Machine builders and workshop fitters need one compact unit in the compressed air line ahead of a machine. It filters out water and dirt, holds the air at a set pressure and adds a fine oil mist. Without it, wet air and swings in supply pressure wear out cylinders and air tools.

The unit hangs upright in the pipe and runs all day in workshops where things get knocked. The operator sets the pressure by hand while reading it from the front, then secures the setting against tampering. Lowering the setting must lower the outlet pressure even when no air is being used. Water and oil levels must be visible. Draining and bowl removal need no tools, and a bowl must not work loose by itself. Some machines run without oil, so the filter and pressure setting must also be sold alone.

| Need | Target or limit |
|---|---|
| Volume | 20,000 a year |
| Factory cost | 35 euros at most |
| Line connections | G1/2 female, ISO 228, in line, at least 12 mm of full thread |
| Pressure switch connection | G1/8 female, at outlet pressure |
| Supply | up to 16 bar |
| Outlet setting | 1 to 10 bar |
| Flow | 3,000 l/min free air at 6 bar set, 10 bar supply, outlet sag 1 bar at most |
| Filtration | 50 micron |
| Water held before draining | at least 30 cm³ |
| Oil feed starts | by 50 l/min free air at 6 bar |
| Effort to set | 3 Nm at most |
| Padlock | 5 mm shackle |
| Size in use | 140 wide, 90 deep, 340 mm high |
| Mass | 1.7 kg at most |
| Surroundings | 0 to 50 °C |

## Design

**What the pressures ask for**

I design the supply side for 20 bar, 1.25 times the limit. A bowl sealed at 45 mm is then pushed down with 1,590 mm² × 2.0 MPa = 3,180 N. The setting must reach 10 bar with some reserve, about 12 bar. The parts after the regulator are for 20 bar all the same, because it can stick open.

**Decisions**

1. **Two modules.** Filter and regulator share one body, and the lubricator is a second one beside it. Three separate modules at this 62 mm pitch would be 186 mm wide, over the 140 allowed. A single casting would fit, but could not be sold without the oiler. Both bodies have G1/2 threads on both sides, so the first also works alone.

2. **Cast bodies.** Ducts, pockets and bowl sockets would take long milling from solid bar. The cost limit and 20,000 a year point to die-cast aluminium A380, machined only at seats, threads, bores, bayonet tracks and joint faces. The inlet duct breaks into its port near the end of the thread, which leaves about 12.6 mm of full thread behind the mouth's chamfer.

3. **A joint that needs only two screws.** Flanges with 20 degree bevels sit in tapered clamps at front and rear. Two M4 screws at 0.8 Nm give about 1,000 N each. Each clamp then closes the joint with 2,000 / (2 × tan 28.5°) = 1,840 N, friction included. Air at 12 bar on the 27.8 mm seal seat parts it with only 730 N, and at 20 bar, should the regulator stick open, with 1,210 N.

4. **A valve that ignores the supply.** The seat is 12 mm with a 3 mm stroke. Around the 5.9 mm stem, 86 mm² stays open. At 3,000 l/min and 6 bar, 7.1 l/s passes there at about 83 m/s. A plain poppet would shift the outlet by 113/962 = 0.12 bar for each bar of supply change. I put a piston of nearly the seat's diameter under the poppet and lead outlet air below it, so the forces nearly cancel.

5. **Diaphragm and spring.** The diaphragm works at 35 mm, or 962 mm², so 10 bar needs 962 N. The main spring has 4.5 mm wire and 69 N/mm. Over the nut's 17.5 mm travel it gives 1,208 N; less the valve spring's 29 N, that is about 12 bar. Opening the valve relaxes the main spring and compresses the valve spring, so the outlet sags by nearly 0.8 bar per millimetre of lift. Half the rate with the same wire would need seven more coils and 17.5 mm more travel. That adds 49 mm and makes the unit 354 mm high with the knob raised, over the limit. I keep the stiffer spring and sense pressure through a tube that dips into the outlet stream, which should offset part of the sag.

6. **Relief through the centre.** The stem's tip closes a 2 mm hole in the diaphragm's centre. Excess outlet pressure lifts the diaphragm off the tip, and the air leaves through the bonnet.

7. **Setting and locking.** An M8 left-hand spindle drives the nut down when the knob turns clockwise. Greased, at 0.10 friction, full travel takes 0.75 Nm in the thread and 1,208 N × 0.10 × 7.1 mm = 0.86 Nm at the collar, 1.6 Nm together. At 0.15 friction it is 2.3 Nm. Pushed down, the knob's dogs stand between ribs on the bonnet; lifted 4 mm, it turns. A slide in the knob moves 12 mm forward, catches the spindle's head so that the knob cannot rise clear of the ribs, and bares a 6.5 mm padlock eye.

8. **Bowls that hang in their guards.** Levels must be seen, so the bowls are clear, 41 mm across with 3.2 mm walls. Solvents attack polycarbonate; transparent polyamide costs more but resists most of them better, so bowls, dome and spout are made of it. Hoop stress at 20 bar is 2.0 × 17.3/3.2 = 10.8 MPa. A thread on the bowl would put notches in the loaded plastic and take several turns. Instead each bowl rests by a cone in a glass-filled polyamide guard, whose four lugs turn 45 degrees into the body. The bowl's cone and the lugs' cones face each other, so the load mostly squeezes the plastic. A sharp corner in the machined track would be the first place to crack, so its corners have a 0.8 mm radius, and the lugs' lower edges are eased to clear it. A spring latch stops the guard from turning back. Guard and latch are the same on both modules.

9. **Water and dirt.** Slanted vanes spin the air, and a baffle keeps it off the collected water. A bought 40 micron element does the filtering. Below the baffle the bowl holds about 38 cm³. Twisting the drain cap lifts the stem 4.5 mm and opens a cross hole.

10. **Oil from a small flow.** A fixed throat's pressure drop grows with the square of flow, so it would be 3,600 times higher at 3,000 l/min than at 50. I use a rubber flap that fills a 12 mm bore but for 0.15 mm and bends open as flow rises. At 50 l/min the 4.3 mm² gap, which the flap's tab interrupts, sees about 27 m/s, worth 3.1 kPa or 360 mm of oil while the flap stays shut. The lift from strainer to spout is 187 mm. A needle sets the drip rate under a clear dome.

11. **Gauge and switch.** A bought square gauge plugs into the front. A G1/8 port at the rear carries the same outlet pressure and ships with a plug.

12. **20 bar after the valve too.** Laid out for 12 bar, these parts would be 8 bar short if the regulator stuck open. The oil bowl has the filter bowl's wall and hangs the same way. The dome is pushed up with 252 mm² × 2.0 MPa = 504 N, or 11 MPa over the 46 mm² at its thread's root; the fill plug has 8 MPa there. The bonnet's thread holds 1,385 mm² × 2.0 MPa = 2,770 N, which is 5.6 MPa in shear with half of its 6.5 mm counted. The diaphragm's fold pulls its ply with 2.0 MPa × 2.4 mm = 4.8 N/mm, or 16 MPa. Its plate presses on the bonnet's twelve stop ribs with 962 mm² × 2.0 MPa = 1,920 N. On 46 mm² that is 42 MPa, the highest worked out for a plastic part, but under half of what damp glass-filled polyamide bears at room temperature. The ribs meet the plate's 2 mm brim 3.9 mm outside its cup. Over the 94 mm round the cup that bends the brim with 1,920 N × 3.9 mm / 94 mm = 80 N, or 119 MPa, so the plate needs a sintered steel of at least 300 MPa. The gauge reads to 16 bar and is bought to stand 20.

**Making**

- Bodies: die cast, then turned, milled and drilled. They need draft and 0.5 mm of stock on machined faces.
- Guards, bonnet, knob, slide, covers and small plastic parts: injection moulded, with even walls and draft. Bonnet and valve cap part across their outside threads.
- Bowls, dome and spout: moulded in transparent polyamide, with no parting line across seals. Window: moulded in polycarbonate.
- Clamps, spring nut, diaphragm plate and strainer: pressed and sintered, so their shapes have few levels along one axis.
- Diaphragm: rubber moulded onto a formed polyester ply. Poppet face and flap: die cut from sheet.
- Poppet, needle, seats and bushes: turned from brass bar. Spindle: cold headed, thread rolled.
- Springs: coiled. Sensing and suction tubes: cut from drawn tube.
- Bought: gauge, element, O-rings, balls, screws, washers, stud, clip and rear plug.

**Assembly**

1. Press in the sensing tube, lay in the bowl seal and fit the return check.
2. From below, fit poppet, valve spring, vane ring, valve cap, stud, element and baffle.
3. From above, fit the diaphragm set, support ring and main spring, then the bonnet with its spindle and nut. Snap on the knob with its slide.
4. Fit gauge and rear plug.
5. Build the lubricator: flap and holder, bowl seal, air valve, oil ball, oil seat, suction tube, spout, dome with needle, top cover and fill plug.
6. Lay the joint's O-ring in its seat and clamp the modules together at 0.8 Nm.
7. Weld the foot cap under the oil bowl's guard. Fit the drain to the filter bowl, then bowls, latch springs and latches to the guards. Twist the guards in with the latches held down.
8. Clip on window and front covers, then leak test.

**Check against the brief**

- Volume: met; the processes listed suit 20,000 a year.
- Cost: not costed. Die casting, shared guards and latches, and a bought gauge serve it, but parts and assembly must be priced against the 35 euros before release.
- G1/2 ports: met, in line, about 12.6 mm of full thread at the inlet, the shortest.
- G1/8 port: met, tapped 10 mm deep.
- Supply 16 bar: to be tested, at 20 bar on both sides of the valve; bowl hoop stress is 8.7 MPa at 16 bar.
- Outlet 1 to 10 bar: the spring reaches about 12 bar; the low end is to be tested.
- Flow and sag: not shown. The springs alone use up the 1 bar at about 1.25 mm of lift, so the lift and the losses at 3,000 l/min have to be worked out, then tested.
- Filtration: met, 40 micron element.
- Water: met, about 38 cm³.
- Oil start: to be tested; the flap's bending and the check ball take part of the pressure.
- Setting effort: met by calculation, 1.6 Nm greased and 2.3 Nm at 0.15 friction.
- Padlock: met, 6.5 mm eye.
- Size: met, 124 × 76 × 301 mm, or 305 mm with the knob raised.
- Mass: met at 1,480 g, to be confirmed by weighing.
- 0 to 50 °C: to be tested.
- Knocks: to be tested; the guards cover the bowls, but dome and knob stand free.

**Weak spots**

- Once its latch is held down, only friction stops a bowl from being turned off under pressure, so the line must be vented first. The tracks need pockets that the lugs drop into, so that a bowl must be pushed up before it turns, against 1,590 mm² × 0.1 MPa = 159 N for each bar; near 1 bar a strong hand can still free it, so venting stays a must. The headroom this takes above guard and bowl, and the metal left in the track's thin lip under the lugs, have to be worked out.
- The body's bayonet track carries the bowl's load round its inner corners, which need pressure cycling even with their radius.
- Transparent polyamide doesn't resist every solvent; alcohols, and its strength at 50 °C, have to be tested.
- The clamp screws must not exceed 0.8 Nm.
- If the regulator sticks open, everything after the valve sees supply pressure, dome and gauge included. It is worked out for 20 bar but must still be tested at that, the bonnet's stop ribs at 50 °C too.
- Removing the oil bowl needs about 110 mm of free space below.

**A bowl that can still fly off**

A bowl whose latch is held down under pressure must stay on. That need is missed: the model below doesn't have the pockets yet, and this holds up its release.

design.py (build123d, millimetres) builds the pieces and their assembly, and ends with product, the parts list, where each made piece names the folder of its shop programs. Its other words: bodies: what moves as one, the first standing still; joins: how the copies of a body hold; joints: a tree, each at 0 in the pose drawn; stops: copies that meet at the end of a range; couples: gears, screws, belts and cables; followers: pushed along until they touch; springs: their two ends; order: each copy with the way it comes from, and how far; show: about six seconds of the product at work; stands: false if it is held, hung or bolted down; mounted: what a wall, door or bench holds; bends: pressed aside as the other moves; limbs: a latch, tab or flap that bends as part of its piece; yearly: how many are made in a year; spec: the ratings, loads, sizes and flows of such a product. Part 1 of 3:

FILE: design.py
"""Compressed air service unit G1/2: a filter regulator and a mist lubricator, clamped side by side."""
from math import atan2, copysign, degrees, radians, sqrt, tan

from build123d import *


# Levels (_Z) count from the port axis, which stands AXIS_HEIGHT above the tip of the drain.
DRAFT, DEEP_DRAFT, CAST_DRAFT = 1, 0.55, 2
SHUT_OFF = 3  # draft where the halves of a mould shut on each other
STOCK = 0.5  # on cast faces that are machined
PLAY = 0.2  # a side, between mouldings
LEAD_IN, TIGHT = 0.3, 0.025  # on pressed bushes
SEAL_LEAD = 20  # angle of an O-ring's lead-in, ISO 3601-2
POINT = tan(radians(31))  # a drill's cone, height over radius

# Both bodies
PITCH, CORE_W = 62, 51
HALF = PITCH / 2
BASE_Z, BAND_Z, REG_TOP_Z, LUB_TOP_Z = -45, -31, 39, 31
POCKET_W, POCKET_Z, WEB, PORT_BOSS_D, BLOCK_Y = 43, -26, 4, 26, 11.2  # cored from front and rear
PORT_D, PORT_PITCH, PORT_THREAD, PORT_DRILL, PORT_DEPTH, PORT_MOUTH = 20.955, 1.814, 14.6, 19, 17.5, 22  # G1/2, ISO 228
PAD_W, PAD_H, GROOVE_H, GROOVE_DEPTHS = 46, 38, 9.3, (4.8, 3)  # the lower groove is the deeper one
FLANGE_Y, FLANGE_H, FLANGE_TIP, FLANGE_ANGLE = 26, 30, 1.8, 20
HOOK_Y, HOOK_Z, HOOK_WINDOW = 25.5, 20, (4, 6)
CEILING_Z, SEAL_BORE, SOCKET_D, SEAL_GROOVE_D, SEAL_Z = -29, 45.3, 50.4, 49, -32.7  # bowl socket
TRACK_D, TRACK_Z, TRACK_TOP, LUGS, LUG_W, STOP_W = 56.4, -43.3, -36, 4, 17, 5  # bayonet
TWIST, TRACK_RISE = 180 / LUGS, (TRACK_D - SOCKET_D) / 2  # the track's floor is a 45 degree cone
TRACK_FILLET, LUG_EASE = 0.8, 0.5  # in the track's corners, and off the lugs' lower edges to clear it
NECK_FILLET, SOCKET_CHAMFER = 1, 0.6  # at the root of the guard's neck, and the room for it
SOCKET = [(SOCKET_D / 2 + SOCKET_CHAMFER, BASE_Z), (SOCKET_D / 2, BASE_Z + SOCKET_CHAMFER), (SOCKET_D / 2, TRACK_TOP),
          (SEAL_BORE / 2 + 0.5, TRACK_TOP), (SEAL_BORE / 2, TRACK_TOP + 0.5), (SEAL_BORE / 2, CEILING_Z)]
JOINT_SEAT_D, JOINT_SEAT_DEPTH = 27.8, 1.6  # grips its O-ring by the rim

# Module clamps
CLAMP_W, CLAMP_H, CLAMP_T, CHANNEL_H, CHANNEL_FLOOR = 10.4, 61, 7.6, FLANGE_H + 2 * PLAY, 4.3  # the channel's ends set both modules level
TIE_Z, TIE_D, TIE_HOLE, TIE_HEAD_D, TIE_HEAD_DEPTH = 22.5, 4, 4.3, 7.4, 4.2  # holes ISO 273 fine: the shank bears before the head can rub

# Regulator valve
SEAT_Z, SEAT_D, SEAT_ROOF_Z, GUIDE_D, GUIDE_MOUTH, STROKE = -11, 12, 7, 6, 7.2, 3
GUIDE_CONE = GUIDE_MOUTH / 2 / tan(radians(30))  # leads the stem's O-ring in
DUCT_X, DUCT_T, DUCT_W, DUCT_TOP, DUCT_WALL = -14.4, 5.6, 26, -2, 2
CAP_THREAD, CAP_PITCH, CAP_THREAD_Z, CAP_Z, CAP_SLEEVE_H, CAP_FLOOR, CAP_HEXAGON = 24, 1.5, -18, -39, 19, 2.5, 11
POPPET_Z, POPPET_D, POPPET_T, FACE_T, STEM_D, STEM_L, STEM_TIP, OVERTRAVEL = -12.3, 16, 2, 1.5, 5.9, 36.6, 1, 0.5
PISTON_D, PISTON_L, SPRING_POCKET_D, SPRING_POCKET_L = 11.7, 14, 7, 9
STEM_GROOVE, PISTON_GROOVE = (4.3, 27, 1.5), (9.5, -11, 2)  # root diameter, middle, width
BALANCE_D, BALANCE_AT = 2, 4.5
SENSE_X, SENSE_D, SENSE_WALL, SENSE_L = 10, 3.2, 0.5, 17
CHECK_X, CHECK_Y, CHECK_BORE, CHECK_DEPTH, CHECK_SEAT, CHECK_BALL, BUSH_D, BUSH_L = 14.5, 7, 5, 14, 2.5, 4, 5.04, 4

# Diaphragm and setting screw
CHAMBER_Z, CHAMBER_D, LEDGE_Z, DIAPHRAGM_D, DIAPHRAGM_T, RING_BORE, RING_T = 20, 42, 25, 48, 1.2, 40, 3
FOLD_D, FOLD_R, PLY_D, PLY_T, BEAD_BORE, BEAD_H, PINCH = 35, 2.4, 46.4, 0.3, 44.8, 1, 0.3
PLATE_D, PLATE_T, PLATE_H, PLATE_BRIM_D, PLATE_BORE, PLATE_HUB_H, SPRING_CUP, SPRING_SPIGOT = 30, 3, 6, 39.4, 6, 4.5, 25.8, 15.5
RELIEF_D, RELIEF_T, RELIEF_SHOULDER, RELIEF_SHANK, RELIEF_HOLE, RELIEF_LIFT, STOP_RIBS = 17, 1.5, 9, PLATE_BORE + TIGHT, 2, 1.5, 12
BONNET_THREAD, BONNET_PITCH, BONNET_THREAD_L, BONNET_BORE, RELIEF_W = 50, 1.5, 8, 48.4, 3
ROOF_Z, ROOF_T, WASHER_T, TEETH, TOOTH_W, TOOTH_H, NUT_RIBS, NUT_RIB_W, NUT_RIB_R = 108, 4.5, 2, 12, 2.6, 3, 4, 3, 13
SPINDLE_D, SPINDLE_PITCH, COLLAR_D, COLLAR_T, JOURNAL_D = 8, 1.25, 18, 2.5, 10  # M8 left-hand
SQUARE, SQUARE_TOP, NECK_D, NECK_TOP, HEAD_D, HEAD_TOP = 7, 20, 4.8, 23.2, 6.8, 27.5
NUT_D, NUT_T, NUT_H, NUT_SINK, NUT_TRAVEL, STOP_T = 29.4, 5, 10, 12, 17.5, 1
SPINDLE_L, RUN_OUT = NUT_H + NUT_TRAVEL, 1.5 * SPINDLE_PITCH
COLLAR_Z = ROOF_Z - ROOF_T - WASHER_T - COLLAR_T
PLATE_Z, LANDING_Z = LEDGE_Z + DIAPHRAGM_T, LEDGE_Z - RELIEF_T - STROKE

# Bonnet, knob and lock slide
BONNET_D, BONNET_NECK_D, BONNET_FLATS, VENT_AT = 58, 44, 41, (-11.5, 12)
KNOB_Z, KNOB_D, KNOB_H, KNOB_CROWN, KNOB_WALL, GRIPS, GRIP_H = 57, 51.4, 75.5, 3.5, 2.4, 4, 58
KNOB_LIFT, BARB_Z, FINGER_W, FINGER_Y = 4, 98.5, 6, 19.2
SLIDE_Z, SLIDE_W, SLIDE_FOOT_W, SLIDE_WALL = 119.3, 16.4, 18.8, 2
LOCK_TRAVEL, EYE_D, EYE_Y = 12, 6.5, -17.5  # padlock eye
DETENT_X, DETENT_Y, DETENT_W, DETENT_L, DETENT_H, SLIT = 5.4, -6, 2.4, 14, 0.8, 1  # two leaves in the slide's sole
DETENT = [(-DETENT_H - 0.2, 0), (-0.2, -DETENT_H), (0.2, -DETENT_H), (DETENT_H + 0.2, 0)]

# Filter
VANES, VANE_D, VANE_HUB_D = 12, 34.5, 27
VANE = [(-3, 2), (-1.2, 2), (3, 6), (1.2, 6)]
ELEMENT_D, ELEMENT_BORE, ELEMENT_L, STUD_D, STUD_L, STUD_BOSS_L, BAFFLE_D = 29, 23, 35, 5, 35, 12, 31
BAFFLE_Z = CAP_Z - CAP_FLOOR - ELEMENT_L

# Bowls, guards and latches
BOWL_Z, BOWL_D, BOWL_WALL, FILTER_BOWL_L, OIL_BOWL_L = -36.4, 41, 3.2, 81, 86
RIM_D, RIM_H, CONE_H = 45, 6.4, 2.6  # the bowl's rim and the cone under it
PAWL_W, PAWL_R, PAWL_Z = 5.5, 21.2, -64.7  # the guard's pawls, and the bowl's keys and barbs
GUARD_Z, GUARD_L, SHOULDER_T = BASE_Z - PLAY, 104, 3.5
PAWL = [(0.1, -SHOULDER_T), (2.1, -SHOULDER_T), (0.7, PAWL_Z - GUARD_Z), (-0.8, PAWL_Z - GUARD_Z)]
GUARD, GUARD_ROOM = (61, 43, 50), (54.6, 39.4, 46.6)  # over the lobes, over the flats, over the waist
ROOM_CORNER = 3  # upright corners inside the guard
WINDOW_X, WINDOW_Z, WINDOW_W, WINDOW_H = -10.5, -97, 12.5, 62.5
LATCH_ANGLE, LATCH_Z, LATCH_W, LATCH_H, LATCH_TRAVEL = -74, -42, 9, 20, 4
STOP_ANGLE = LATCH_ANGLE + 90 + TWIST / 2  # the rib beside the wide lug
TONGUE_R, PLUNGER_R, PLUNGER_D, PLUNGER_L, LATCH_WEB, LATCH_WEB_L, RAIL_DEPTH = 28.5, 27.4, 4, 18, 2, 12, 28
KEY_L, NUB_DEPTH, NUB_H = 3, 14.7, 0.6  # the tongue's foot in the guard, and the nub that keeps the latch in
FOOT_T = 2.5

# Twist drain
FLOOR_Z, DRAIN_BOSS_L, DRAIN_THREAD, DRAIN_PITCH, DRAIN_THREAD_L, DRAIN_LIFT = -132.5, 18, 10, 1.5, 8, 4.5
DRAIN_L, DRAIN_SHANK, DRAIN_FLATS, DRAIN_BORE, DRAIN_CAP_H, DRAIN_SEAT = 32.5, 8, 6.6, 3.6, 6.5, 10.5
DRAIN_GROOVES, DRAIN_HOLE_Z = [(8, -1.2, 2), (8, -7.5, 2)], -4.3
CLIP_BORE, CLIP_D, CLIP_T = 6, 12, 0.7  # DIN 6799
CLIP_Z = -DRAIN_BOSS_L - DRAIN_LIFT - DRAIN_CAP_H - CLIP_T - 0.05
AXIS_HEIGHT = DRAIN_L - FLOOR_Z

# Front covers and gauge
COVER_R, COVER_DEPTH, COVER_WALL, COVER_BOTTOM_Z, SEAM, PRY_SLOTS = 46, 13.5, 2, -30.6, 0.6, (-21, 35)
GAUGE_OPENING, DIAL_DEPTH, GAUGE_PLATE, TICKS, SWEEP = (32, 30), 8.5, (36, 28, 5), 17, 270
GAUGE_SCREWS, GAUGE_SCREW_SEAT = [(-11.5, -10.5), (11.5, 10.5)], 6.9
GAUGE_SOCKET, GAUGE_GROOVE, PANE_T = 8, (5.5, -4.5, 2), 1.3
REAR_PORT_Y, REAR_PORT_D, REAR_PORT_PITCH = 27, 9.728, 0.907  # G1/8, ISO 228

# Lubricator
DOME_AT, FILL_AT, BOSS_Z = (8, 0), (-11, -13), 37
TOP_SCREWS = [(x, y) for x in (-19, 19) for y in (-24.5, 24.5)]
DOME_FLANGE_D, DOME_H, DOME_RIBS, FILL_D, FILL_H, FLUTES = 20, 29, 4, 17, 13, 8
DOME_THREAD, DOME_THREAD_L, DOME_CEILING, FILL_THREAD, FILL_L, FINE_PITCH = 14, 8, 17, 8, 10, 1
FILL_SEAT_D, FILL_SEAT_DEPTH, GLAND, ROOF_CORE_AT = 11.7, 2.5, 1.2, (FILL_AT[0], -1)
SPOUT_Z, SPOUT_D, SPOUT_H, SPOUT_FOOT, SPOUT_FLAT_X, ORIFICE = 18, 10, 33.5, 2, 4.4, 1.4
SPOUT_LEAD, SPOUT_MOUTH_D, SPOUT_MOUTH_Z = 0.6, 11.5, 24.5  # lead-ins on the spout's foot and in its seat
NEEDLE_THREAD, NEEDLE_PITCH, NEEDLE_THREAD_L, NEEDLE_BORE, NEEDLE_L, NEEDLE_GROOVE = 4, 0.5, 6.5, 5.1, 14.5, (3.5, 4.3, 1.5)
NEEDLE_LIFT, NEEDLE_NECK, NEEDLE_RELIEF = 2, 3.3, 1.5
NEEDLE_SHOULDER = NEEDLE_L - NEEDLE_THREAD_L - NEEDLE_LIFT
THROAT_D, FLAP_D, FLAP_X, FLAP_T, HOLDER_D, HOLDER_BORE, HOLDER_L = 13.5, 16, 2, 2, 16.05, 12, 9
FLAP_GAP, TAB_GRIP, TAB = 0.15, 1.6, [(7.5, -9), (0, 0), (-7.5, -9)]
AIR_SEAT_D, AIR_SEAT_L, AIR_BORE, AIR_SPOT_D, AIR_SPOT_DEPTH = 3.2, 10, 2, 4.9, 15.2
RISER_AT, CROSS_Z, OIL_BALL = (8, 11), 25.5, 5
OIL_SEAT_D, OIL_SEAT_L, OIL_SHANK, OIL_SHANK_L, OIL_BORE = 7, 8, 5.5 + TIGHT, 10, 3
TUBE_D, TUBE_WALL, TUBE_GRIP, TUBE_LEGS, TUBE_BEND, TUBE_BEND_R = 4.8, 0.8, 6, (12, 86), 8, 20
STRAINER_SHANK, STRAINER_L = TUBE_D - 2 * TUBE_WALL, 5

# Springs: wire, outside diameter, fitted length
MAIN_SPRING = (4.5, 25, COLLAR_Z - NUT_T - PLATE_Z - PLATE_T)
VALVE_SPRING = (1, 6.5, POPPET_Z - PISTON_L + SPRING_POCKET_L - CAP_Z - CAP_FLOOR)
LATCH_SPRING = (0.5, 3.8, LATCH_Z - PLUNGER_L - GUARD_Z + RAIL_DEPTH)
CHECK_SPRING, AIR_SPRING = (0.4, 4, 8), (0.25, 4, 8.3)

# Drilled holes
UP, DOWN, BACK, FRONT, LEFT, RIGHT = (0, 0, 1), (0, 0, -1), (0, 1, 0), (0, -1, 0), (-1, 0, 0), (1, 0, 0)
BALANCE_HOLE = dict(at=(0, 0, -PISTON_L), along=UP, d=2.5, depth=19.5)
RELIEF_SINK = dict(at=(0, 0, 0), along=UP, d=RELIEF_HOLE, depth=2, countersink=2.6)
NEEDLE_HOLE = dict(at=(0, 0, DOME_H), along=DOWN, d=3.5, depth=NEEDLE_THREAD_L + 3, tap=NEEDLE_THREAD, pitch=NEEDLE_PITCH, tap_depth=NEEDLE_THREAD_L + 1.5)
OIL_SEAT_HOLES = [
    dict(at=(0, 0, 0), along=UP, d=4.6, depth=TUBE_GRIP, ream=TUBE_D - 0.06),  # suction tube, 3/16 inch undersize reamer
    dict(at=(0, 0, OIL_SEAT_L + OIL_SHANK_L), along=DOWN, d=OIL_BORE, depth=2, countersink=4),  # the ball's seat
]
BLEED_HOLE = dict(at=(AIR_SEAT_D / 2, 0, 6), along=LEFT, d=0.5, depth=1.2)
STOP_HOLE = dict(at=(0, 0, -SPINDLE_L), along=UP, d=3.3, depth=10.5, tap=4, tap_depth=8.5)
REGULATOR_HOLES = [
    dict(at=(HALF - PORT_DEPTH, 0, 0), along=LEFT, d=11.5, depth=11),  # outlet
    dict(at=(SENSE_X, 0, CHAMBER_Z), along=DOWN, d=3, depth=16.5, ream=SENSE_D - 0.05),  # sensing tube, 1/8 inch undersize reamer
    dict(at=(CHECK_X, CHECK_Y, CEILING_Z), along=UP, d=4.9, depth=CHECK_DEPTH, ream=CHECK_BORE),  # reverse-flow check
    dict(at=(CHECK_X, CHECK_Y, CEILING_Z), along=UP, d=CHECK_SEAT, depth=24),
    dict(at=(0, -HALF, 0), along=BACK, d=7.9, depth=20.5, ream=GAUGE_SOCKET, countersink=9),  # gauge
    dict(at=(0, -HALF, 0), along=BACK, d=3, depth=26),
    dict(at=(0, REAR_PORT_Y, 0), along=FRONT, d=8.8, depth=17, tap=REAR_PORT_D, pitch=REAR_PORT_PITCH, tap_depth=10),
    dict(at=(0, REAR_PORT_Y, 0), along=FRONT, d=3, depth=22),
    *[dict(at=(x, -HALF, z), along=BACK, d=1.6, depth=8, tap=2, tap_depth=6.5) for x, z in GAUGE_SCREWS],
]
LUBRICATOR_HOLES = [
    dict(at=(*DOME_AT, BOSS_Z), along=DOWN, d=13, depth=12, tap=DOME_THREAD, pitch=FINE_PITCH, tap_depth=9.6),  # dome
    dict(at=(*DOME_AT, BOSS_Z), along=DOWN, d=5, depth=32),  # drip hole
    dict(at=(*FILL_AT, BOSS_Z - FILL_SEAT_DEPTH), along=DOWN, d=7, depth=12, tap=FILL_THREAD, pitch=FINE_PITCH, tap_depth=9.5),
    dict(at=(*FILL_AT, BOSS_Z - FILL_SEAT_DEPTH), along=DOWN, d=5, depth=36),  # fill passage, from both ends
    dict(at=(*FILL_AT, CEILING_Z), along=UP, d=5, depth=30),
    dict(at=(*RISER_AT, CEILING_Z), along=UP, d=5.4, depth=CHECK_DEPTH, ream=OIL_SHANK - TIGHT),  # oil seat and ball
    dict(at=(RISER_AT[0], RISER_AT[1] - 0.6, CEILING_Z + CHECK_DEPTH), along=UP, d=4.2, depth=41),  # oil riser, off centre so that the ball can't shut it
    dict(at=(RISER_AT[0], HALF, CROSS_Z), along=FRONT, d=2.9, depth=26, ream=2.97),  # riser to dome, shut by a ball
    dict(at=(-CHECK_X, CHECK_Y, CEILING_Z), along=UP, d=4.9, depth=AIR_SPOT_DEPTH - 2, ream=CHECK_BORE),  # bowl air valve
    dict(at=(-CHECK_X, CHECK_Y - 1, CEILING_Z), along=UP, d=CHECK_SEAT, depth=24),  # off centre so that the ball can't shut it
    *[dict(at=(x, y, LUB_TOP_Z), along=DOWN, d=3.3, depth=10, tap=4, tap_depth=8.5) for x, y in TOP_SCREWS],
]

CUT, KEEP = Mode.SUBTRACT, Mode.INTERSECT
TO_FRONT, TO_BACK, TO_RIGHT, TO_LEFT = Rot(90, 0, 0), Rot(90, 180, 0), Rot(90, 90, 0), Rot(90, -90, 0)  # z points that way, y up


def lean(length, angle=DEEP_DRAFT):
    return abs(length) * tan(radians(angle))


def turned(*outline, mode=Mode.ADD):
    """Revolves an outline of (r, z) about z."""
    with BuildSketch(Plane.XZ) as section:
        Polygon(*outline, align=None)
    add(Solid.revolve(section.sketch.face(), 360, Axis.Z), mode=mode)


def prism(plane, width, *outline, mode=Mode.ADD):
    """Extrudes an outline evenly to both sides of a plane."""
    with BuildSketch(plane.offset(-width / 2)) as section:
        Polygon(*outline, align=None)
    add(Solid.extrude(section.sketch.face(), plane.z_dir * width), mode=mode)


def peg(d, start, end, taper=0, mode=Mode.ADD):
    """A round boss or hole along z, d across at its start and narrowing toward its end."""
    turned((0, start), (d / 2, start), (d / 2 - lean(end - start, taper), end), (0, end), mode=mode)


def pad(w, h, start, end, taper=0, corner=0, mode=Mode.ADD):
    """A rectangular boss or pocket along z, w by h at its start and narrowing toward its end."""
    with BuildPart() as feature:
        with BuildSketch():
            RectangleRounded(w, h, corner) if corner else Rectangle(w, h)
        extrude(amount=abs(end - start))
        if taper:
            draft(feature.faces().sort_by(Axis.Z)[1:-1], Plane.XY, taper)
    add(Pos(0, 0, start) * Rot(180 * (end < start), 0, 0) * feature.part, mode=mode)


def corners(room, axis=Axis.Z):
    """The edges of a cored room, without those of its mouth, which lies lowest along the axis."""
    return room.edges() - room.faces().sort_by(axis)[0].edges()


def ring_groove(root, middle, width):
    turned((root / 2, middle - width / 2), (root, middle - width / 2), (root, middle + width / 2), (root / 2, middle + width / 2), mode=CUT)


def drillings(holes):
    with BuildPart() as bores:
        for hole in holes:
            r, depth = hole.get("ream", hole["d"]) / 2, hole["depth"]
            with Locations(Plane(hole["at"], z_dir=hole["along"])):
                turned((0, 0), (r, 0), (r, depth), (0, depth + r * POINT))
                if "countersink" in hole:
                    turned((0, 0), (hole["countersink"] / 2, 0), (0, hole["countersink"] / 2))
                if "tap" in hole:
                    peg(hole["tap"], 0, hole["tap_depth"])
    return bores.part


def flank(y):
    """Thickness of a joint flange at y."""
    return FLANGE_TIP + (FLANGE_Y - y) * tan(radians(FLANGE_ANGLE))


def socket_core():
    """The bowl socket as cast, with the notches for lugs and latch. One notch is wider: it keys the bowl, and its ends stop the turn."""
    notch_top = TRACK_Z + TRACK_RISE + 1
    with BuildPart() as core:
        peg(SOCKET_D - STOCK, BASE_Z, TRACK_TOP - STOCK, CAST_DRAFT)
        peg(SEAL_BORE - STOCK, TRACK_TOP - STOCK, CEILING_Z, CAST_DRAFT)
        with BuildPart():
            with PolarLocations(TRACK_D / 2, LUGS, LATCH_ANGLE):
                pad(16, LUG_W + 1.2, BASE_Z, notch_top, CAST_DRAFT)
            with PolarLocations(TRACK_D / 2, 2, STOP_ANGLE - TWIST, TWIST, endpoint=True):
                pad(16, STOP_W + PLAY / 2, BASE_Z, notch_top, CAST_DRAFT)
            peg(TRACK_D + 0.6, BASE_Z, CEILING_Z, CAST_DRAFT, mode=KEEP)
        with BuildSketch(Plane.XY.offset(BASE_Z)) as corner:  # the corners are cored out
            Polygon((29, 9.5), (29, 29), (14, 29), (24.5, 23.5), align=None)
            fillet(corner.vertices(), 0.8)
            mirror(about=Plane.XZ)
            mirror(about=Plane.YZ)
        extrude(amount=BAND_Z - BASE_Z - 2.5, taper=CAST_DRAFT)
        with PolarLocations(HALF, 1, LATCH_ANGLE):
            pad(10, LATCH_W + 3 * PLAY, BASE_Z, LATCH_Z, CAST_DRAFT)
    return core.part


def hook_windows():
    with BuildPart() as windows:
        with Locations(TO_RIGHT, TO_LEFT), GridLocations(2 * HOOK_Y, 2 * HOOK_Z, 2, 2):
            pad(*HOOK_WINDOW, CORE_W / 2 + STOCK, POCKET_W / 2 - 1, CAST_DRAFT)
    return windows.part


def body_shell(top, roof, waist):
    """What both castings share: band, joint faces, cored pockets, port bosses and hook windows."""
    face = HALF + STOCK
    with BuildPart() as shell:
        pad(2 * face, PITCH, BASE_Z, BAND_Z)
        x, crown = CORE_W / 2, CORE_W / 2 + lean(HALF, DRAFT)
        with BuildSketch(Plane.XY.offset(BAND_Z)):
            Polygon((x, -HALF), (crown, 0), (x, HALF), (-x, HALF), (-crown, 0), (-x, -HALF), align=None)
        extrude(amount=top - BAND_Z)
        with BuildPart(mode=Mode.PRIVATE) as side:
            with Locations(TO_RIGHT * Pos(0, -2)):
                pad(PAD_W, PITCH + 3.6, x - 1, face, CAST_DRAFT, corner=1.5)
            prism(Plane.XY, FLANGE_H, (face, -FLANGE_Y), (face, FLANGE_Y), *[(HALF - flank(abs(y)), y) for y in (FLANGE_Y, 20, -20, -FLANGE_Y)])
            with BuildSketch(Plane.YZ.offset(face)):  # grooves for the tie screws, under hooked rails
                low, high = PAD_H / 2, PAD_H / 2 + GROOVE_H
                Polygon((-25, low), (25, low), (25, high - 2), (20, high - 2), (18.5, high), (-18.5, high), (-20, high - 2), (-25, high - 2), align=None)
                mirror(about=Plane.XZ)
                with Locations((-16, -low)):  # key notch
                    Rectangle(6, 3)
            for groove, depth in zip(ShapeList(side.pending_faces).sort_by(Axis.Z), GROOVE_DEPTHS):
                extrude(-groove, depth + STOCK, taper=CAST_DRAFT, mode=CUT)
        with PolarLocations(0, 2):
            add(side.part)
        with Locations(TO_FRONT, TO_BACK), Locations((0, (top - roof + POCKET_Z) / 2)):
            pad(POCKET_W, top - roof - POCKET_Z, HALF, WEB / 2, CAST_DRAFT, corner=2, mode=CUT)
        with Locations(TO_FRONT, TO_BACK):
            pad(POCKET_W + 4, FLANGE_H, HALF, WEB / 2, DRAFT, corner=1.5, mode=CUT)
        with BuildPart(mode=CUT):  # the floor steps down round the bowl socket
            with Locations(TO_FRONT, TO_BACK), Locations((0, POCKET_Z - 1)):
                pad(POCKET_W + 4, 6, HALF, 15.5, CAST_DRAFT, corner=1)
            peg(SEAL_BORE + 9, BAND_Z, 0, mode=CUT)
        with Locations(TO_RIGHT, TO_LEFT):
            turned((0, 0), (waist / 2, 0), (waist / 2, 8), (PORT_BOSS_D / 2, 11), (PORT_BOSS_D / 2, x), (0, x))
        add(hook_windows(), mode=CUT)
    return shell.part


def port_cores():
    with BuildPart() as cores:
        with Locations(TO_RIGHT, TO_LEFT):
            peg(PORT_DRILL - STOCK, HALF + STOCK, HALF - PORT_DEPTH + STOCK, CAST_DRAFT)
    return cores.part


def common_cuts():
    """What is machined off both castings: joint faces, G1/2 ports and bowl socket."""
    with BuildPart() as cuts:
        with Locations(TO_RIGHT, TO_LEFT):
            pad(2 * PITCH, 2 * PITCH, HALF, PITCH)
            peg(PORT_DRILL, HALF, HALF - PORT_DEPTH)
            peg(PORT_D, HALF, HALF - PORT_THREAD)
            turned((0, HALF), (PORT_MOUTH / 2, HALF), (0, HALF - PORT_MOUTH / 2))
        turned((0, BASE_Z), *SOCKET, (0, CEILING_Z))
        with BuildPart() as track:
            turned((0, TRACK_Z), (SOCKET_D / 2, TRACK_Z), (TRACK_D / 2, TRACK_Z + TRACK_RISE), (TRACK_D / 2, TRACK_TOP), (0, TRACK_TOP))
            fillet(track.edges().filter_by(GeomType.CIRCLE).sort_by(SortBy.RADIUS)[1:], TRACK_FILLET)
        peg(SEAL_GROOVE_D, SEAL_Z - RELIEF_W / 2, SEAL_Z + RELIEF_W / 2)
    return cuts.part


def check_rib(x):
    """Metal round a check valve"""
    with Locations(Pos(x, 0, CEILING_Z / 2 - 1) * TO_BACK):
        pad(8.6, -CEILING_Z - 2, 0, BLOCK_Y, CAST_DRAFT)
    with Locations((x, CHECK_Y)):
        peg(CHECK_BORE - 0.7, CEILING_Z, CEILING_Z + CHECK_DEPTH - 1, CAST_DRAFT, mode=CUT)


def valve_core():
    """Inlet duct, valve chamber and raised seat as cast. The duct wraps round the chamber and meets the port behind its thread"""
    r, z = (CAP_THREAD - CAP_PITCH - STOCK) / 2, SEAT_Z - STOCK
    with BuildPart() as core:
        with Locations((DUCT_X, 0)):
            pad(DUCT_T, DUCT_W, CEILING_Z, DUCT_TOP, DRAFT, corner=1.5)
        peg(CAP_THREAD + 2 * DUCT_WALL, CEILING_Z, DUCT_TOP, -DRAFT, mode=CUT)
        turned((0, CEILING_Z), (r, CEILING_Z), (r - 0.7, SEAT_Z + 1.2), (7.8, SEAT_Z + 1.2), (7, z), (0, z))
        peg(SEAT_D - STOCK, z, SEAT_ROOF_Z - STOCK, CAST_DRAFT)
    return core.part


def regulator_casting():
    with BuildPart() as casting:
        add(body_shell(REG_TOP_Z, roof=4, waist=17))
        peg(PITCH - 1, LUB_TOP_Z - 2, REG_TOP_Z)
        turned((0, CEILING_Z), (14.5, CEILING_Z), (14.5, SEAT_Z + 3), (9, SEAT_Z + 4.5), (9, SEAT_ROOF_Z + 1), (6, SEAT_ROOF_Z + 3.5),
               (6, CHAMBER_Z - 4), (23.5, CHAMBER_Z - 3), (27, LEDGE_Z - 2), (27, LEDGE_Z + 3), (30.5, LUB_TOP_Z - 2), (0, LUB_TOP_Z - 2))
        for x, top in ((DUCT_X, DUCT_TOP + 3.5), (DUCT_X - 3, -FLANGE_H / 2)):  # round the inlet duct, and on to the side wall
            with Locations((x, 0, (CEILING_Z + top) / 2)), Locations(TO_FRONT, TO_BACK):
                pad(DUCT_T + 6, top - CEILING_Z, 0, DUCT_W / 2 + 3, CAST_DRAFT)
        with Locations((SENSE_X, 0)):
            peg(7, 0, CHAMBER_Z)
        check_rib(CHECK_X)
        with Locations(TO_FRONT):
            peg(13.5, 0, HALF, DRAFT)
            peg(GAUGE_SOCKET - 0.8, HALF, HALF - 20, CAST_DRAFT, mode=CUT)
            with Locations(*GAUGE_SCREWS):
                peg(7.5, 0, HALF, CAST_DRAFT)
        with Locations(TO_BACK):
            peg(16, 0, REAR_PORT_Y, DRAFT)
            peg(8.2, REAR_PORT_Y, REAR_PORT_Y - 16, CAST_DRAFT, mode=CUT)
        add([socket_core(), port_cores(), valve_core()], mode=CUT)
        peg(BONNET_BORE - STOCK, REG_TOP_Z, LEDGE_Z + STOCK, CAST_DRAFT, mode=CUT)
        peg(CHAMBER_D, LEDGE_Z + STOCK, CHAMBER_Z, 2 * CAST_DRAFT, mode=CUT)
        peg(RELIEF_D - 1.5, CHAMBER_Z, LANDING_Z, 2 * CAST_DRAFT)
        peg(GUIDE_D - 0.8, LANDING_Z, SEAT_ROOF_Z + 2, CAST_DRAFT, mode=CUT)
    return casting.part


def make_regulator_body():
    thread_end = REG_TOP_Z - BONNET_THREAD_L
    with BuildPart() as body:
        add(regulator_casting())
        with BuildPart(mode=CUT):
            add(common_cuts())
            peg(CAP_THREAD, CEILING_Z, CAP_THREAD_Z)
            peg(CAP_THREAD - CAP_PITCH, CEILING_Z, SEAT_Z)
            peg(SEAT_D, SEAT_Z, SEAT_ROOF_Z)
            peg(GUIDE_D, SEAT_ROOF_Z, LANDING_Z)
            turned((0, SEAT_ROOF_Z), (GUIDE_MOUTH / 2, SEAT_ROOF_Z), (0, SEAT_ROOF_Z + GUIDE_CONE))
            peg(BONNET_BORE, REG_TOP_Z, LEDGE_Z)
            peg(BONNET_THREAD + 2 * PLAY, REG_TOP_Z, REG_TOP_Z - BONNET_PITCH)
            peg(BONNET_THREAD, REG_TOP_Z, thread_end)
            peg(BONNET_THREAD + 2 * PLAY, thread_end, thread_end - RELIEF_W)
            with Locations(TO_RIGHT):
                peg(JOINT_SEAT_D, HALF, HALF - JOINT_SEAT_DEPTH)
        add(drillings(REGULATOR_HOLES), mode=CUT)
    return body.part


def lubricator_casting():
    with BuildPart() as casting:
        add(body_shell(LUB_TOP_Z, roof=6, waist=21))
        with Locations(DOME_AT):
            turned((0, 0), (5.5, 0), (5.5, 12), (9.5, SPOUT_Z + 1), (9.5, LUB_TOP_Z), (0, LUB_TOP_Z))
            peg(DOME_FLANGE_D + PLAY, LUB_TOP_Z, BOSS_Z + STOCK, CAST_DRAFT)
        with Locations(FILL_AT):
            peg(FILL_D + PLAY, LUB_TOP_Z, BOSS_Z + STOCK, CAST_DRAFT)
        with Locations(Pos(FILL_AT[0], 0, 24) * TO_FRONT):  # round the fill plug's thread
            pad(FILL_THREAD + 6, 6, 0, 7 - FILL_AT[1], CAST_DRAFT, corner=1.5)
        for x, y in (FILL_AT, RISER_AT):  # ribs round the oil passages
            with BuildSketch(Plane.XY.offset(CEILING_Z)) as rib:
                tip = y + copysign(5, y)
                Polygon((x - 4.7, 0), (x + 4.7, 0), (x + 4.4, tip), (x - 4.4, tip), align=None)
                fillet([v for v in rib.vertices() if abs(v.Y) > 1], 4)
            extrude(amount=LUB_TOP_Z - CEILING_Z)
            with Locations((x, y)):
                peg(4.4, CEILING_Z, CEILING_Z + CHECK_DEPTH, CAST_DRAFT, mode=CUT)
        check_rib(-CHECK_X)
        with Locations(Pos(RISER_AT[0], 0, CROSS_Z) * TO_BACK):
            peg(9.5, 0, HALF, CAST_DRAFT)
        add([socket_core(), port_cores()], mode=CUT)
        with Locations(DOME_AT):  # cored leads of the larger holes
            peg(SPOUT_MOUTH_D, SPOUT_MOUTH_Z, BOSS_Z + STOCK, -CAST_DRAFT, mode=CUT)
            peg(SPOUT_MOUTH_D, SPOUT_MOUTH_Z, SPOUT_Z + STOCK, SEAL_LEAD, mode=CUT)  # leads the spout's O-ring in
            peg(SPOUT_D - 0.8, CROSS_Z, SPOUT_Z + STOCK, CAST_DRAFT, mode=CUT)
            peg(4.4, SPOUT_Z + STOCK, 9, CAST_DRAFT, mode=CUT)
        with Locations(FILL_AT):
            peg(6.4, BOSS_Z + STOCK, SPOUT_Z + 5, CAST_DRAFT, mode=CUT)
        with Locations(ROOF_CORE_AT):
            peg(6, LUB_TOP_Z, LUB_TOP_Z - 4, CAST_DRAFT, mode=CUT)
        with Locations(TO_LEFT):
            peg(FLAP_D - STOCK, HALF - PORT_DEPTH + STOCK, STOCK - FLAP_X, CAST_DRAFT, mode=CUT)
        with Locations(TO_RIGHT):
            peg(THROAT_D, HALF - PORT_DEPTH + STOCK, FLAP_X - STOCK, CAST_DRAFT, mode=CUT)
    return casting.part


def make_lubricator_body():
    with BuildPart() as body:
        add(lubricator_casting())
        with BuildPart(mode=CUT):
            add(common_cuts())
            peg(CORE_W, BOSS_Z, BOSS_Z + STOCK)
            with Locations(TO_LEFT):
                peg(FLAP_D, HALF, -FLAP_X)
            with Locations(DOME_AT):
                peg(SPOUT_D, BOSS_Z, SPOUT_Z)
            with Locations(FILL_AT):
                peg(FILL_SEAT_D, BOSS_Z, BOSS_Z - FILL_SEAT_DEPTH)
            with Locations((-CHECK_X, CHECK_Y)):  # spot face for the air valve's off-centre passage
                peg(AIR_SPOT_D, CEILING_Z, CEILING_Z + AIR_SPOT_DEPTH)
        add(drillings(LUBRICATOR_HOLES), mode=CUT)
    return body.part


def clamp_bar(hole):
    """A bar whose tapered channel draws two joint flanges together."""
    floor, mouth = flank(HALF - CHANNEL_FLOOR), flank(HALF - CLAMP_T)
    with BuildPart() as bar:
        pad(CLAMP_W, CLAMP_H, 0, -CLAMP_T, corner=1)
        prism(Plane.XZ, CHANNEL_H, (-floor, -CHANNEL_FLOOR), (floor, -CHANNEL_FLOOR), (mouth, -CLAMP_T), (-mouth, -CLAMP_T), mode=CUT)
        with GridLocations(0, 2 * TIE_Z, 1, 2):
            Hole(hole / 2)
    return bar.part


def make_front_clamp():
    with BuildPart() as clamp:
        add(clamp_bar(TIE_HOLE))
        with GridLocations(0, 2 * TIE_Z, 1, 2):
            peg(TIE_HEAD_D, 0, -TIE_HEAD_DEPTH, mode=CUT)
    return clamp.part


def make_rear_clamp():
    return clamp_bar(TIE_D)  # tapped M4


def bonnet_room():
    nose, ceiling = PLATE_Z + RING_T - REG_TOP_Z, ROOF_Z - ROOF_T - REG_TOP_Z
    with BuildPart() as room:
        turned((0, nose), (CHAMBER_D / 2, nose), (CHAMBER_D / 2 - PLAY, -1), (18, 5), (17.8, 19), (15.4, 23.5), (15, ceiling), (0, ceiling))
        fillet(room.edges().sort_by(Axis.Z)[-1], 3)
    return room.part


def make_bonnet():
    roof, barb, nose = ROOF_Z - REG_TOP_Z, BARB_Z - REG_TOP_Z, PLATE_Z + RING_T - REG_TOP_Z
    rim, neck, thread = barb + KNOB_LIFT, BONNET_NECK_D / 2, BONNET_THREAD / 2
    with BuildPart() as bonnet:
        turned((0, nose), (DIAPHRAGM_D / 2 - PLAY, nose), (DIAPHRAGM_D / 2, -BONNET_THREAD_L), (thread, -BONNET_THREAD_L), (thread, 0),
               (BONNET_D / 2, 0), (BONNET_D / 2, 1.5), (27.5, 2.6), (24.5, 3), (23.8, 4.8), (neck, 5), (neck, 20), (18.6, 25),
               (18, barb - 0.3), (18.8, barb + 2.1), (18, barb + 2.9),  # bead that holds the knob up or down
               (18, rim), (19, rim), (19, rim + 1), (17.6, roof), (0, roof))  # rim that ends its lift
        add(bonnet_room(), mode=CUT)
        peg(JOURNAL_D + 2 * PLAY, roof, roof - ROOF_T, DEEP_DRAFT, mode=CUT)
        with PolarLocations(NUT_RIB_R + 1.75, NUT_RIBS):
            pad(3.5, NUT_RIB_W, roof - ROOF_T, 25, DEEP_DRAFT)
        with PolarLocations(20, STOP_RIBS):  # end the diaphragm's lift
            pad(4, 2.6, 5, PLATE_Z + PLATE_H + RELIEF_LIFT - REG_TOP_Z, DEEP_DRAFT)
        with PolarLocations(14, TEETH, 180 / TEETH):
            pad(6, TOOTH_W, roof, roof + TOOTH_H, 3 * DRAFT)
        with PolarLocations(BONNET_FLATS / 2, 4):  # spanner flats
            prism(Plane.XY.offset(15.5), 20, (0, 0), (-0.15, -10), (3, -10), (3, 10), (-0.15, 10), mode=CUT)
        with PolarLocations(0, 4, 45):  # notches in the flange
            prism(Plane.XY.offset(3.3), 4, (25.5, -6), (30, -11), (30, 11), (25.5, 6), mode=CUT)
        with Locations(TO_FRONT * Pos(*VENT_AT)):  # vent
            pad(7, 9, neck + 1, 9, DRAFT, mode=CUT)
    return bonnet.part


def knob_form(inset=0):
    """The knob's crowned outside, or the room inside a wall of that thickness."""
    r, high = KNOB_D / 2 - inset, KNOB_H - inset
    with BuildPart() as form:
        with BuildSketch(Plane.XZ):
            with BuildLine():
                side = Polyline((0, high + KNOB_CROWN), (0, 0), (r, 0), (r - lean(GRIP_H), GRIP_H), (r - lean(GRIP_H) - 0.3, high))
                TangentArc(side @ 0, side @ 1, tangent=(1, 0))
            make_face()
        revolve(axis=Axis.Z)
    return form.part


def finger_form(*outline):
    """An outline at each of the knob's two fingers, between sides that narrow toward the barb"""
    with BuildPart() as form:
        with PolarLocations(FINGER_Y, 2, 90):
            prism(Plane.XZ, 2 * FINGER_W, *outline)
        pad(FINGER_W + 2 * lean(SLIDE_Z - BARB_Z, SHUT_OFF), KNOB_D, SLIDE_Z - KNOB_Z, 0, SHUT_OFF, mode=KEEP)
    return form.part


def finger_windows():
    """Openings above the barbs of the knob's fingers"""
    top, barb = SLIDE_Z - KNOB_Z, BARB_Z - KNOB_Z
    return finger_form((-3.8, top), (lean(top - barb), top), (0, barb), (lean(top - barb, SHUT_OFF) - 3.8, barb))


def make_knob():
    floor, hub, barb = SLIDE_Z - KNOB_Z - PLAY / 2, ROOF_Z - KNOB_Z, BARB_Z - KNOB_Z
    under, top = floor - KNOB_WALL, KNOB_H + KNOB_CROWN
    with BuildPart() as knob:
        add(knob_form())
        with BuildPart(mode=CUT):  # two curved wedges sunk in the crown
            with BuildPart(mode=Mode.PRIVATE) as wedge:
                peg(41.5, top, KNOB_H, 5)
                with Locations((0, -2.2)):
                    peg(36.8, KNOB_H, top, 5, mode=CUT)
                with Locations((-18, 0)):
                    pad(13, KNOB_D, top, KNOB_H, 5, mode=KEEP)
            with PolarLocations(0, 2):
                add(wedge.part)
            add(knob_form(0.3), mode=CUT)
        with PolarLocations(KNOB_D / 2 - 1, GRIPS):
            pad(3.2, 5.5, 0, GRIP_H, DEEP_DRAFT, corner=1)
        with BuildPart(mode=CUT):
            add(knob_form(KNOB_WALL))
            pad(SLIDE_FOOT_W + 4, KNOB_D, top, under, DRAFT, mode=CUT)
        pad(SLIDE_W + 3 * PLAY, 2 * KNOB_D, top, floor, DEEP_DRAFT, mode=CUT)  # T-slot
        pad(SLIDE_FOOT_W + 2 * PLAY, 2 * KNOB_D, floor, floor + SLIDE_WALL + 0.3, mode=CUT)
        with Locations((0, DETENT_Y - LOCK_TRAVEL / 2, SLIDE_Z - KNOB_Z)), GridLocations(0, LOCK_TRAVEL, 1, 2):  # the slide's detents click in here
            prism(Plane.YZ, 2 * DETENT_X + DETENT_W + 3 * PLAY, *DETENT, mode=CUT)
        pad(13.6, 13.6, under, hub, DRAFT, corner=3)
        with PolarLocations(0, 3, -360 / TEETH, 3 * 360 / TEETH):  # six dogs between the bonnet's teeth
            pad(TOOTH_W, 30, under, hub + PLAY, DEEP_DRAFT)
        pad(SQUARE + 2 * PLAY, SQUARE + 2 * PLAY, hub, floor, DEEP_DRAFT, mode=CUT)
        add(finger_form((-1, under), (2.5, under), (1.8, barb - 2.5), (0, barb - 2.5), (-1, barb - 0.7)))
        add(finger_windows(), mode=CUT)
    return knob.part


def keyhole():
    """Lets the spindle's head through at one end only; slits free the two detent leaves"""
    with BuildPart() as hole:
        with BuildSketch():
            Circle(HEAD_D / 2 + 0.6)
            with Locations((0, (LOCK_TRAVEL + NECK_D / 2) / 2)):
                Rectangle(NECK_D + 2 * PLAY, LOCK_TRAVEL + NECK_D / 2)
            with Locations((0, DETENT_Y - DETENT_L)), GridLocations(2 * DETENT_X, 0, 2, 1):
                Rectangle(DETENT_W + 2 * SLIT, DETENT_L + 2 * SLIT, align=(Align.CENTER, Align.MIN))
                Rectangle(DETENT_W, DETENT_L + SLIT, align=(Align.CENTER, Align.MIN), mode=CUT)
        extrude(amount=SLIDE_WALL + PLAY)
    return hole.part


def make_lock_slide():
    with BuildPart() as slide:
        pad(SLIDE_W, KNOB_D, 0, 20)
        pad(SLIDE_FOOT_W, KNOB_D, 0, SLIDE_WALL)
        add(Pos(0, 0, KNOB_Z - SLIDE_Z) * knob_form(), mode=KEEP)
        with BuildPart(mode=Mode.PRIVATE) as pocket:  # cored from both sides
            with BuildSketch(Plane.YZ.offset(-SLIDE_W / 2)):
                Polygon((-21.8, SLIDE_WALL), (21.8, SLIDE_WALL), (21.8, 11.7), (8, 14.1), (-8, 14.1), (-21.8, 11.7), align=None)
            extrude(amount=(SLIDE_W - SLIDE_WALL) / 2)
            draft(pocket.faces().sort_by(Axis.X)[1:-1], Plane.YZ.offset(-SLIDE_W / 2), DRAFT)
            fillet(corners(pocket, Axis.X), SLIDE_WALL / 2)
        with PolarLocations(0, 2):
            add(pocket.part, mode=CUT)
        with Locations(TO_RIGHT * Pos(EYE_Y, 6.5)):
            peg(EYE_D, -SLIDE_WALL, SLIDE_WALL, mode=CUT)
        with Locations((0, LOCK_TRAVEL / 2)):  # room for the spindle's head, which stops the slide at both ends
            pad(2 * SLIDE_WALL + PLAY, LOCK_TRAVEL + HEAD_D + PLAY, SLIDE_WALL, 8, mode=CUT)
        add(keyhole(), mode=CUT)
        with Locations((0, DETENT_Y)), GridLocations(2 * DETENT_X, 0, 2, 1):
            prism(Plane.YZ, DETENT_W, *DETENT)
    return slide.part


def make_spindle():
    journal = ROOF_Z - COLLAR_Z - PLAY
    with BuildPart() as spindle:
        peg(SPINDLE_D, 0, -SPINDLE_L)
        peg(COLLAR_D, 0, COLLAR_T)
        peg(JOURNAL_D, COLLAR_T, journal)
        pad(SQUARE, SQUARE, journal, SQUARE_TOP)
        peg(NECK_D, SQUARE_TOP, NECK_TOP)
        peg(HEAD_D, NECK_TOP, HEAD_TOP)
        add(drillings([STOP_HOLE]), mode=CUT)
    return spindle.part


def nut_blank(bore):
    with BuildPart() as nut:
        with BuildSketch():
            Circle(NUT_D / 2)
            with PolarLocations(NUT_RIB_R + 2 - PLAY, NUT_RIBS):
                Rectangle(4, NUT_RIB_W + PLAY, mode=CUT)
        extrude(amount=-NUT_T)
        peg(SPRING_SPIGOT, -NUT_T, -NUT_H)
        Hole(bore / 2)
    return nut.part


def make_spring_nut():
    with BuildPart() as nut:
        add(nut_blank(SPINDLE_D))
        turned((0, 0), (NUT_SINK / 2, 0), (0, -NUT_SINK / 2), mode=CUT)  # clears the spindle's run-out
    return nut.part


def diaphragm_form(depth, d):
    """A disc with the rolling fold, that far under the diaphragm's top face."""
    top = DIAPHRAGM_T - depth
    with BuildPart() as form:
        with BuildSketch(Plane.XZ) as section:
            Polygon((0, -FOLD_R), (d / 2, -FOLD_R), (d / 2, top), (0, top), align=None)
            with Locations((FOLD_D / 2, DIAPHRAGM_T - 0.2)):
                Circle(FOLD_R - depth)
            fillet([v for v in section.vertices() if abs(v.Y - top) < 0.01 and 1 < v.X < d / 2 - 1], 0.8 + depth)
        revolve(axis=Axis.Z)
    return form.part


def make_diaphragm_ply():
    """The fabric back, which carries the pressure across the fold."""
    with BuildPart() as ply:
        add(diaphragm_form(0, PLY_D))
        add(diaphragm_form(PLY_T, PLY_D), mode=CUT)
        Hole(RELIEF_SHOULDER / 2)
    return ply.part


def make_diaphragm():
    """Moulded onto its ply. Eye and rim are pinched, and the rim's bead hooks behind the support ring."""
    rim, land, eye, bead = DIAPHRAGM_D / 2, CHAMBER_D / 2, RELIEF_SHOULDER / 2, DIAPHRAGM_T + BEAD_H
    with BuildPart() as diaphragm:
        add(diaphragm_form(PLY_T, DIAPHRAGM_D))
        add(diaphragm_form(DIAPHRAGM_T, DIAPHRAGM_D), mode=CUT)
        turned((land, 0), (land, -PINCH), (rim, -PINCH), (rim, bead), (BEAD_BORE / 2, bead), (BEAD_BORE / 2, DIAPHRAGM_T), (PLY_D / 2, DIAPHRAGM_T), (PLY_D / 2, 0))
        turned((eye + 0.5, 0), (eye + 1, -PINCH), (eye + 3, -PINCH), (eye + 3.5, 0))
        Hole(eye)
    return diaphragm.part


def plate_blank(bore):
    """A cup for the main spring; its brim meets the bonnet's stop ribs."""
    with BuildPart() as plate:
        peg(PLATE_D - 0.4, 0, PLATE_H)  # the radius ends in a flat for the punch
        fillet(plate.edges().sort_by(Axis.Z)[0], 0.8)
        peg(PLATE_D, 0.8, PLATE_H)
        peg(PLATE_BRIM_D, PLATE_H - 2, PLATE_H)
        peg(SPRING_CUP, PLATE_T, PLATE_H, mode=CUT)
        peg(2 * PLATE_BORE, PLATE_T, PLATE_HUB_H, 10)
        Hole(bore / 2)
    return plate.part


def make_diaphragm_plate():
    return plate_blank(PLATE_BORE)


def make_relief_seat():
    """Pressed into the plate up to its shoulder, it clamps the diaphragm's eye. The stem's tip shuts its hole; it lands on the body when the supply is off."""
    shoulder = RELIEF_T + DIAPHRAGM_T
    with BuildPart() as seat:
        add([bush(RELIEF_D, RELIEF_HOLE, RELIEF_T), sleeve(RELIEF_SHOULDER, RELIEF_HOLE, shoulder), bush(RELIEF_SHANK, RELIEF_HOLE, shoulder + PLATE_HUB_H)])
        add(drillings([RELIEF_SINK]), mode=CUT)
    return seat.part


def make_support_ring():
    with BuildPart() as ring:
        peg(DIAPHRAGM_D, BEAD_H, RING_T)
        peg(BEAD_BORE, 0, BEAD_H)
        Hole(RING_BORE / 2)
        fillet(ring.edges().group_by(Axis.Z)[0].sort_by(SortBy.RADIUS)[0], 1)
    return ring.part


def make_poppet():
    """Stem, head and balance piston; a drilling leads outlet air under the piston."""
    with BuildPart() as poppet:
        peg(STEM_D, 0, STEM_L)
        chamfer(poppet.edges().sort_by(Axis.Z)[-1], (STEM_D - STEM_TIP) / 2)  # centres in the relief hole
        peg(POPPET_D, 0, -POPPET_T)
        peg(PISTON_D, -POPPET_T, -PISTON_L)
        chamfer(poppet.edges().sort_by(Axis.Z)[0], 0.5)
        ring_groove(*STEM_GROOVE)
        ring_groove(*PISTON_GROOVE)
        peg(SPRING_POCKET_D, -PISTON_L, SPRING_POCKET_L - PISTON_L, mode=CUT)
        add(drillings([BALANCE_HOLE]), mode=CUT)
        with Locations(Pos(0, 0, BALANCE_AT) * TO_FRONT):
            peg(BALANCE_D, -STEM_D, STEM_D, mode=CUT)
    return poppet.part


def sleeve(d, bore, length):
    with BuildPart() as piece:
        peg(d, 0, length)
        Hole(bore / 2)
    return piece.part


def make_poppet_face():
    return sleeve(POPPET_D, GUIDE_D, FACE_T)


def make_valve_cap():
    """A threaded sleeve; three ribs carry the cup that guides the poppet."""
    r, cup, spigot = CAP_THREAD / 2, POPPET_Z - POPPET_T - STROKE - OVERTRAVEL - CAP_Z, ELEMENT_BORE / 2 - 0.1
    with BuildPart() as cap:
        turned((9.6, 0), (9.8, CAP_SLEEVE_H), (r, CAP_SLEEVE_H), (r, 0), (15, 0), (14.9, -CAP_FLOOR), (spigot, -CAP_FLOOR), (spigot - 0.1, -5.5), (9.7, -5.5))
        peg(15.4, 0, cup, DEEP_DRAFT)
        with PolarLocations(8.6, 3, 60):
            pad(3.4, 1.8, 0, 15, DEEP_DRAFT)
        peg(SEAT_D + 0.15, cup, CAP_FLOOR, DEEP_DRAFT, mode=CUT)
        peg(SEAT_D + 0.9, cup, cup - 2, 20, mode=CUT)
        with BuildSketch():  # for a socket spanner
            RegularPolygon(CAP_HEXAGON / 2, 6, major_radius=False)
        extrude(amount=-STUD_BOSS_L, taper=DEEP_DRAFT)
        peg(STUD_D, 0, -STUD_BOSS_L, mode=CUT)
    return cap.part


def make_vane_ring():
    high = CEILING_Z - CAP_Z
    with BuildPart() as ring:
        with PolarLocations(16, VANES):
            prism(Plane.YZ, 6.4, *VANE)
        peg(VANE_D, 0, high, mode=KEEP)
        r = VANE_HUB_D / 2
        turned((0, 0), (r - 0.1, 0), (r, VANE[0][1]), (r, VANE[-1][1]), (r - 0.1, high), (0, high))
        peg(CAP_THREAD + 2 * PLAY, 0, high, DEEP_DRAFT, mode=CUT)
    return ring.part


def make_baffle():
    r, seat = BAFFLE_D / 2, ELEMENT_D / 2
    with BuildPart() as baffle:
        turned((0, 0), (seat, 0), (r - PLAY, -3), (r, -7), (r - 2, -7), (r - 2.2, -3.8), (r - 3.5, -2.4), (0, -2.4))
        pad(1.8, BAFFLE_D - 3, -2, -7, DRAFT)  # finger grip
        peg(ELEMENT_BORE - PLAY, 0, 3, DRAFT)
        peg(ELEMENT_BORE - 3.2, 3, 0, DRAFT, mode=CUT)
        peg(2 * STUD_D + 0.5, 0, STUD_BOSS_L, DRAFT)
        peg(STUD_D, 0, STUD_BOSS_L, mode=CUT)
    return baffle.part


def bowl(length):
    """Sits on a cone in the guard, and its rim enters the O-ring in the body. Two keys keep it from turning; two barbs snap under the guard's pawls."""
    r, rim, barb = BOWL_D / 2, RIM_D / 2, PAWL_Z - PLAY - BOWL_Z
    ball = r - lean(length)
    with BuildPart() as vessel:
        with BuildSketch(Plane.XZ) as section:
            with BuildLine():
                wall = Polyline((ball, -length), (r, -CONE_H), (rim, 0), (rim - 0.05, RIM_H - 1.2), (rim - 0.6, RIM_H), (rim - 3, RIM_H),
                                (r - BOWL_WALL, -1), (ball - BOWL_WALL, -length))
                axis = Line((0, BOWL_WALL - ball - length), (0, -ball - length))
                TangentArc(axis @ 0, wall @ 1, tangent=(1, 0))
                TangentArc(axis @ 1, wall @ 0, tangent=(1, 0))
            make_face()
            fillet(section.vertices().sort_by_distance((r, -CONE_H))[0], 3)
        revolve(axis=Axis.Z)
        with PolarLocations(PAWL_R, 2, 90):
            prism(Plane.XZ, PAWL_W, (-2, 0), (0, 0), (-0.1, -10), (-2, -15))
            prism(Plane.XZ, PAWL_W, (-2, barb), (0, barb), (-0.05, barb - 1), (-2, barb - 7))
    return vessel.part


def make_oil_bowl():
    return bowl(OIL_BOWL_L)


def make_filter_bowl():
    floor = FLOOR_Z - BOWL_Z
    with BuildPart() as vessel:
        add(bowl(FILTER_BOWL_L))
        peg(17, floor, floor - DRAIN_BOSS_L, DRAFT)
        peg(DRAIN_THREAD, floor, floor - DRAIN_BOSS_L, mode=CUT)
        peg(DRAIN_SEAT, floor, floor - DRAIN_BOSS_L + DRAIN_THREAD_L, DEEP_DRAFT, mode=CUT)
        peg(DRAIN_SEAT + 0.8, floor, floor - 1, 30, mode=CUT)  # leads the O-rings in
    return vessel.part
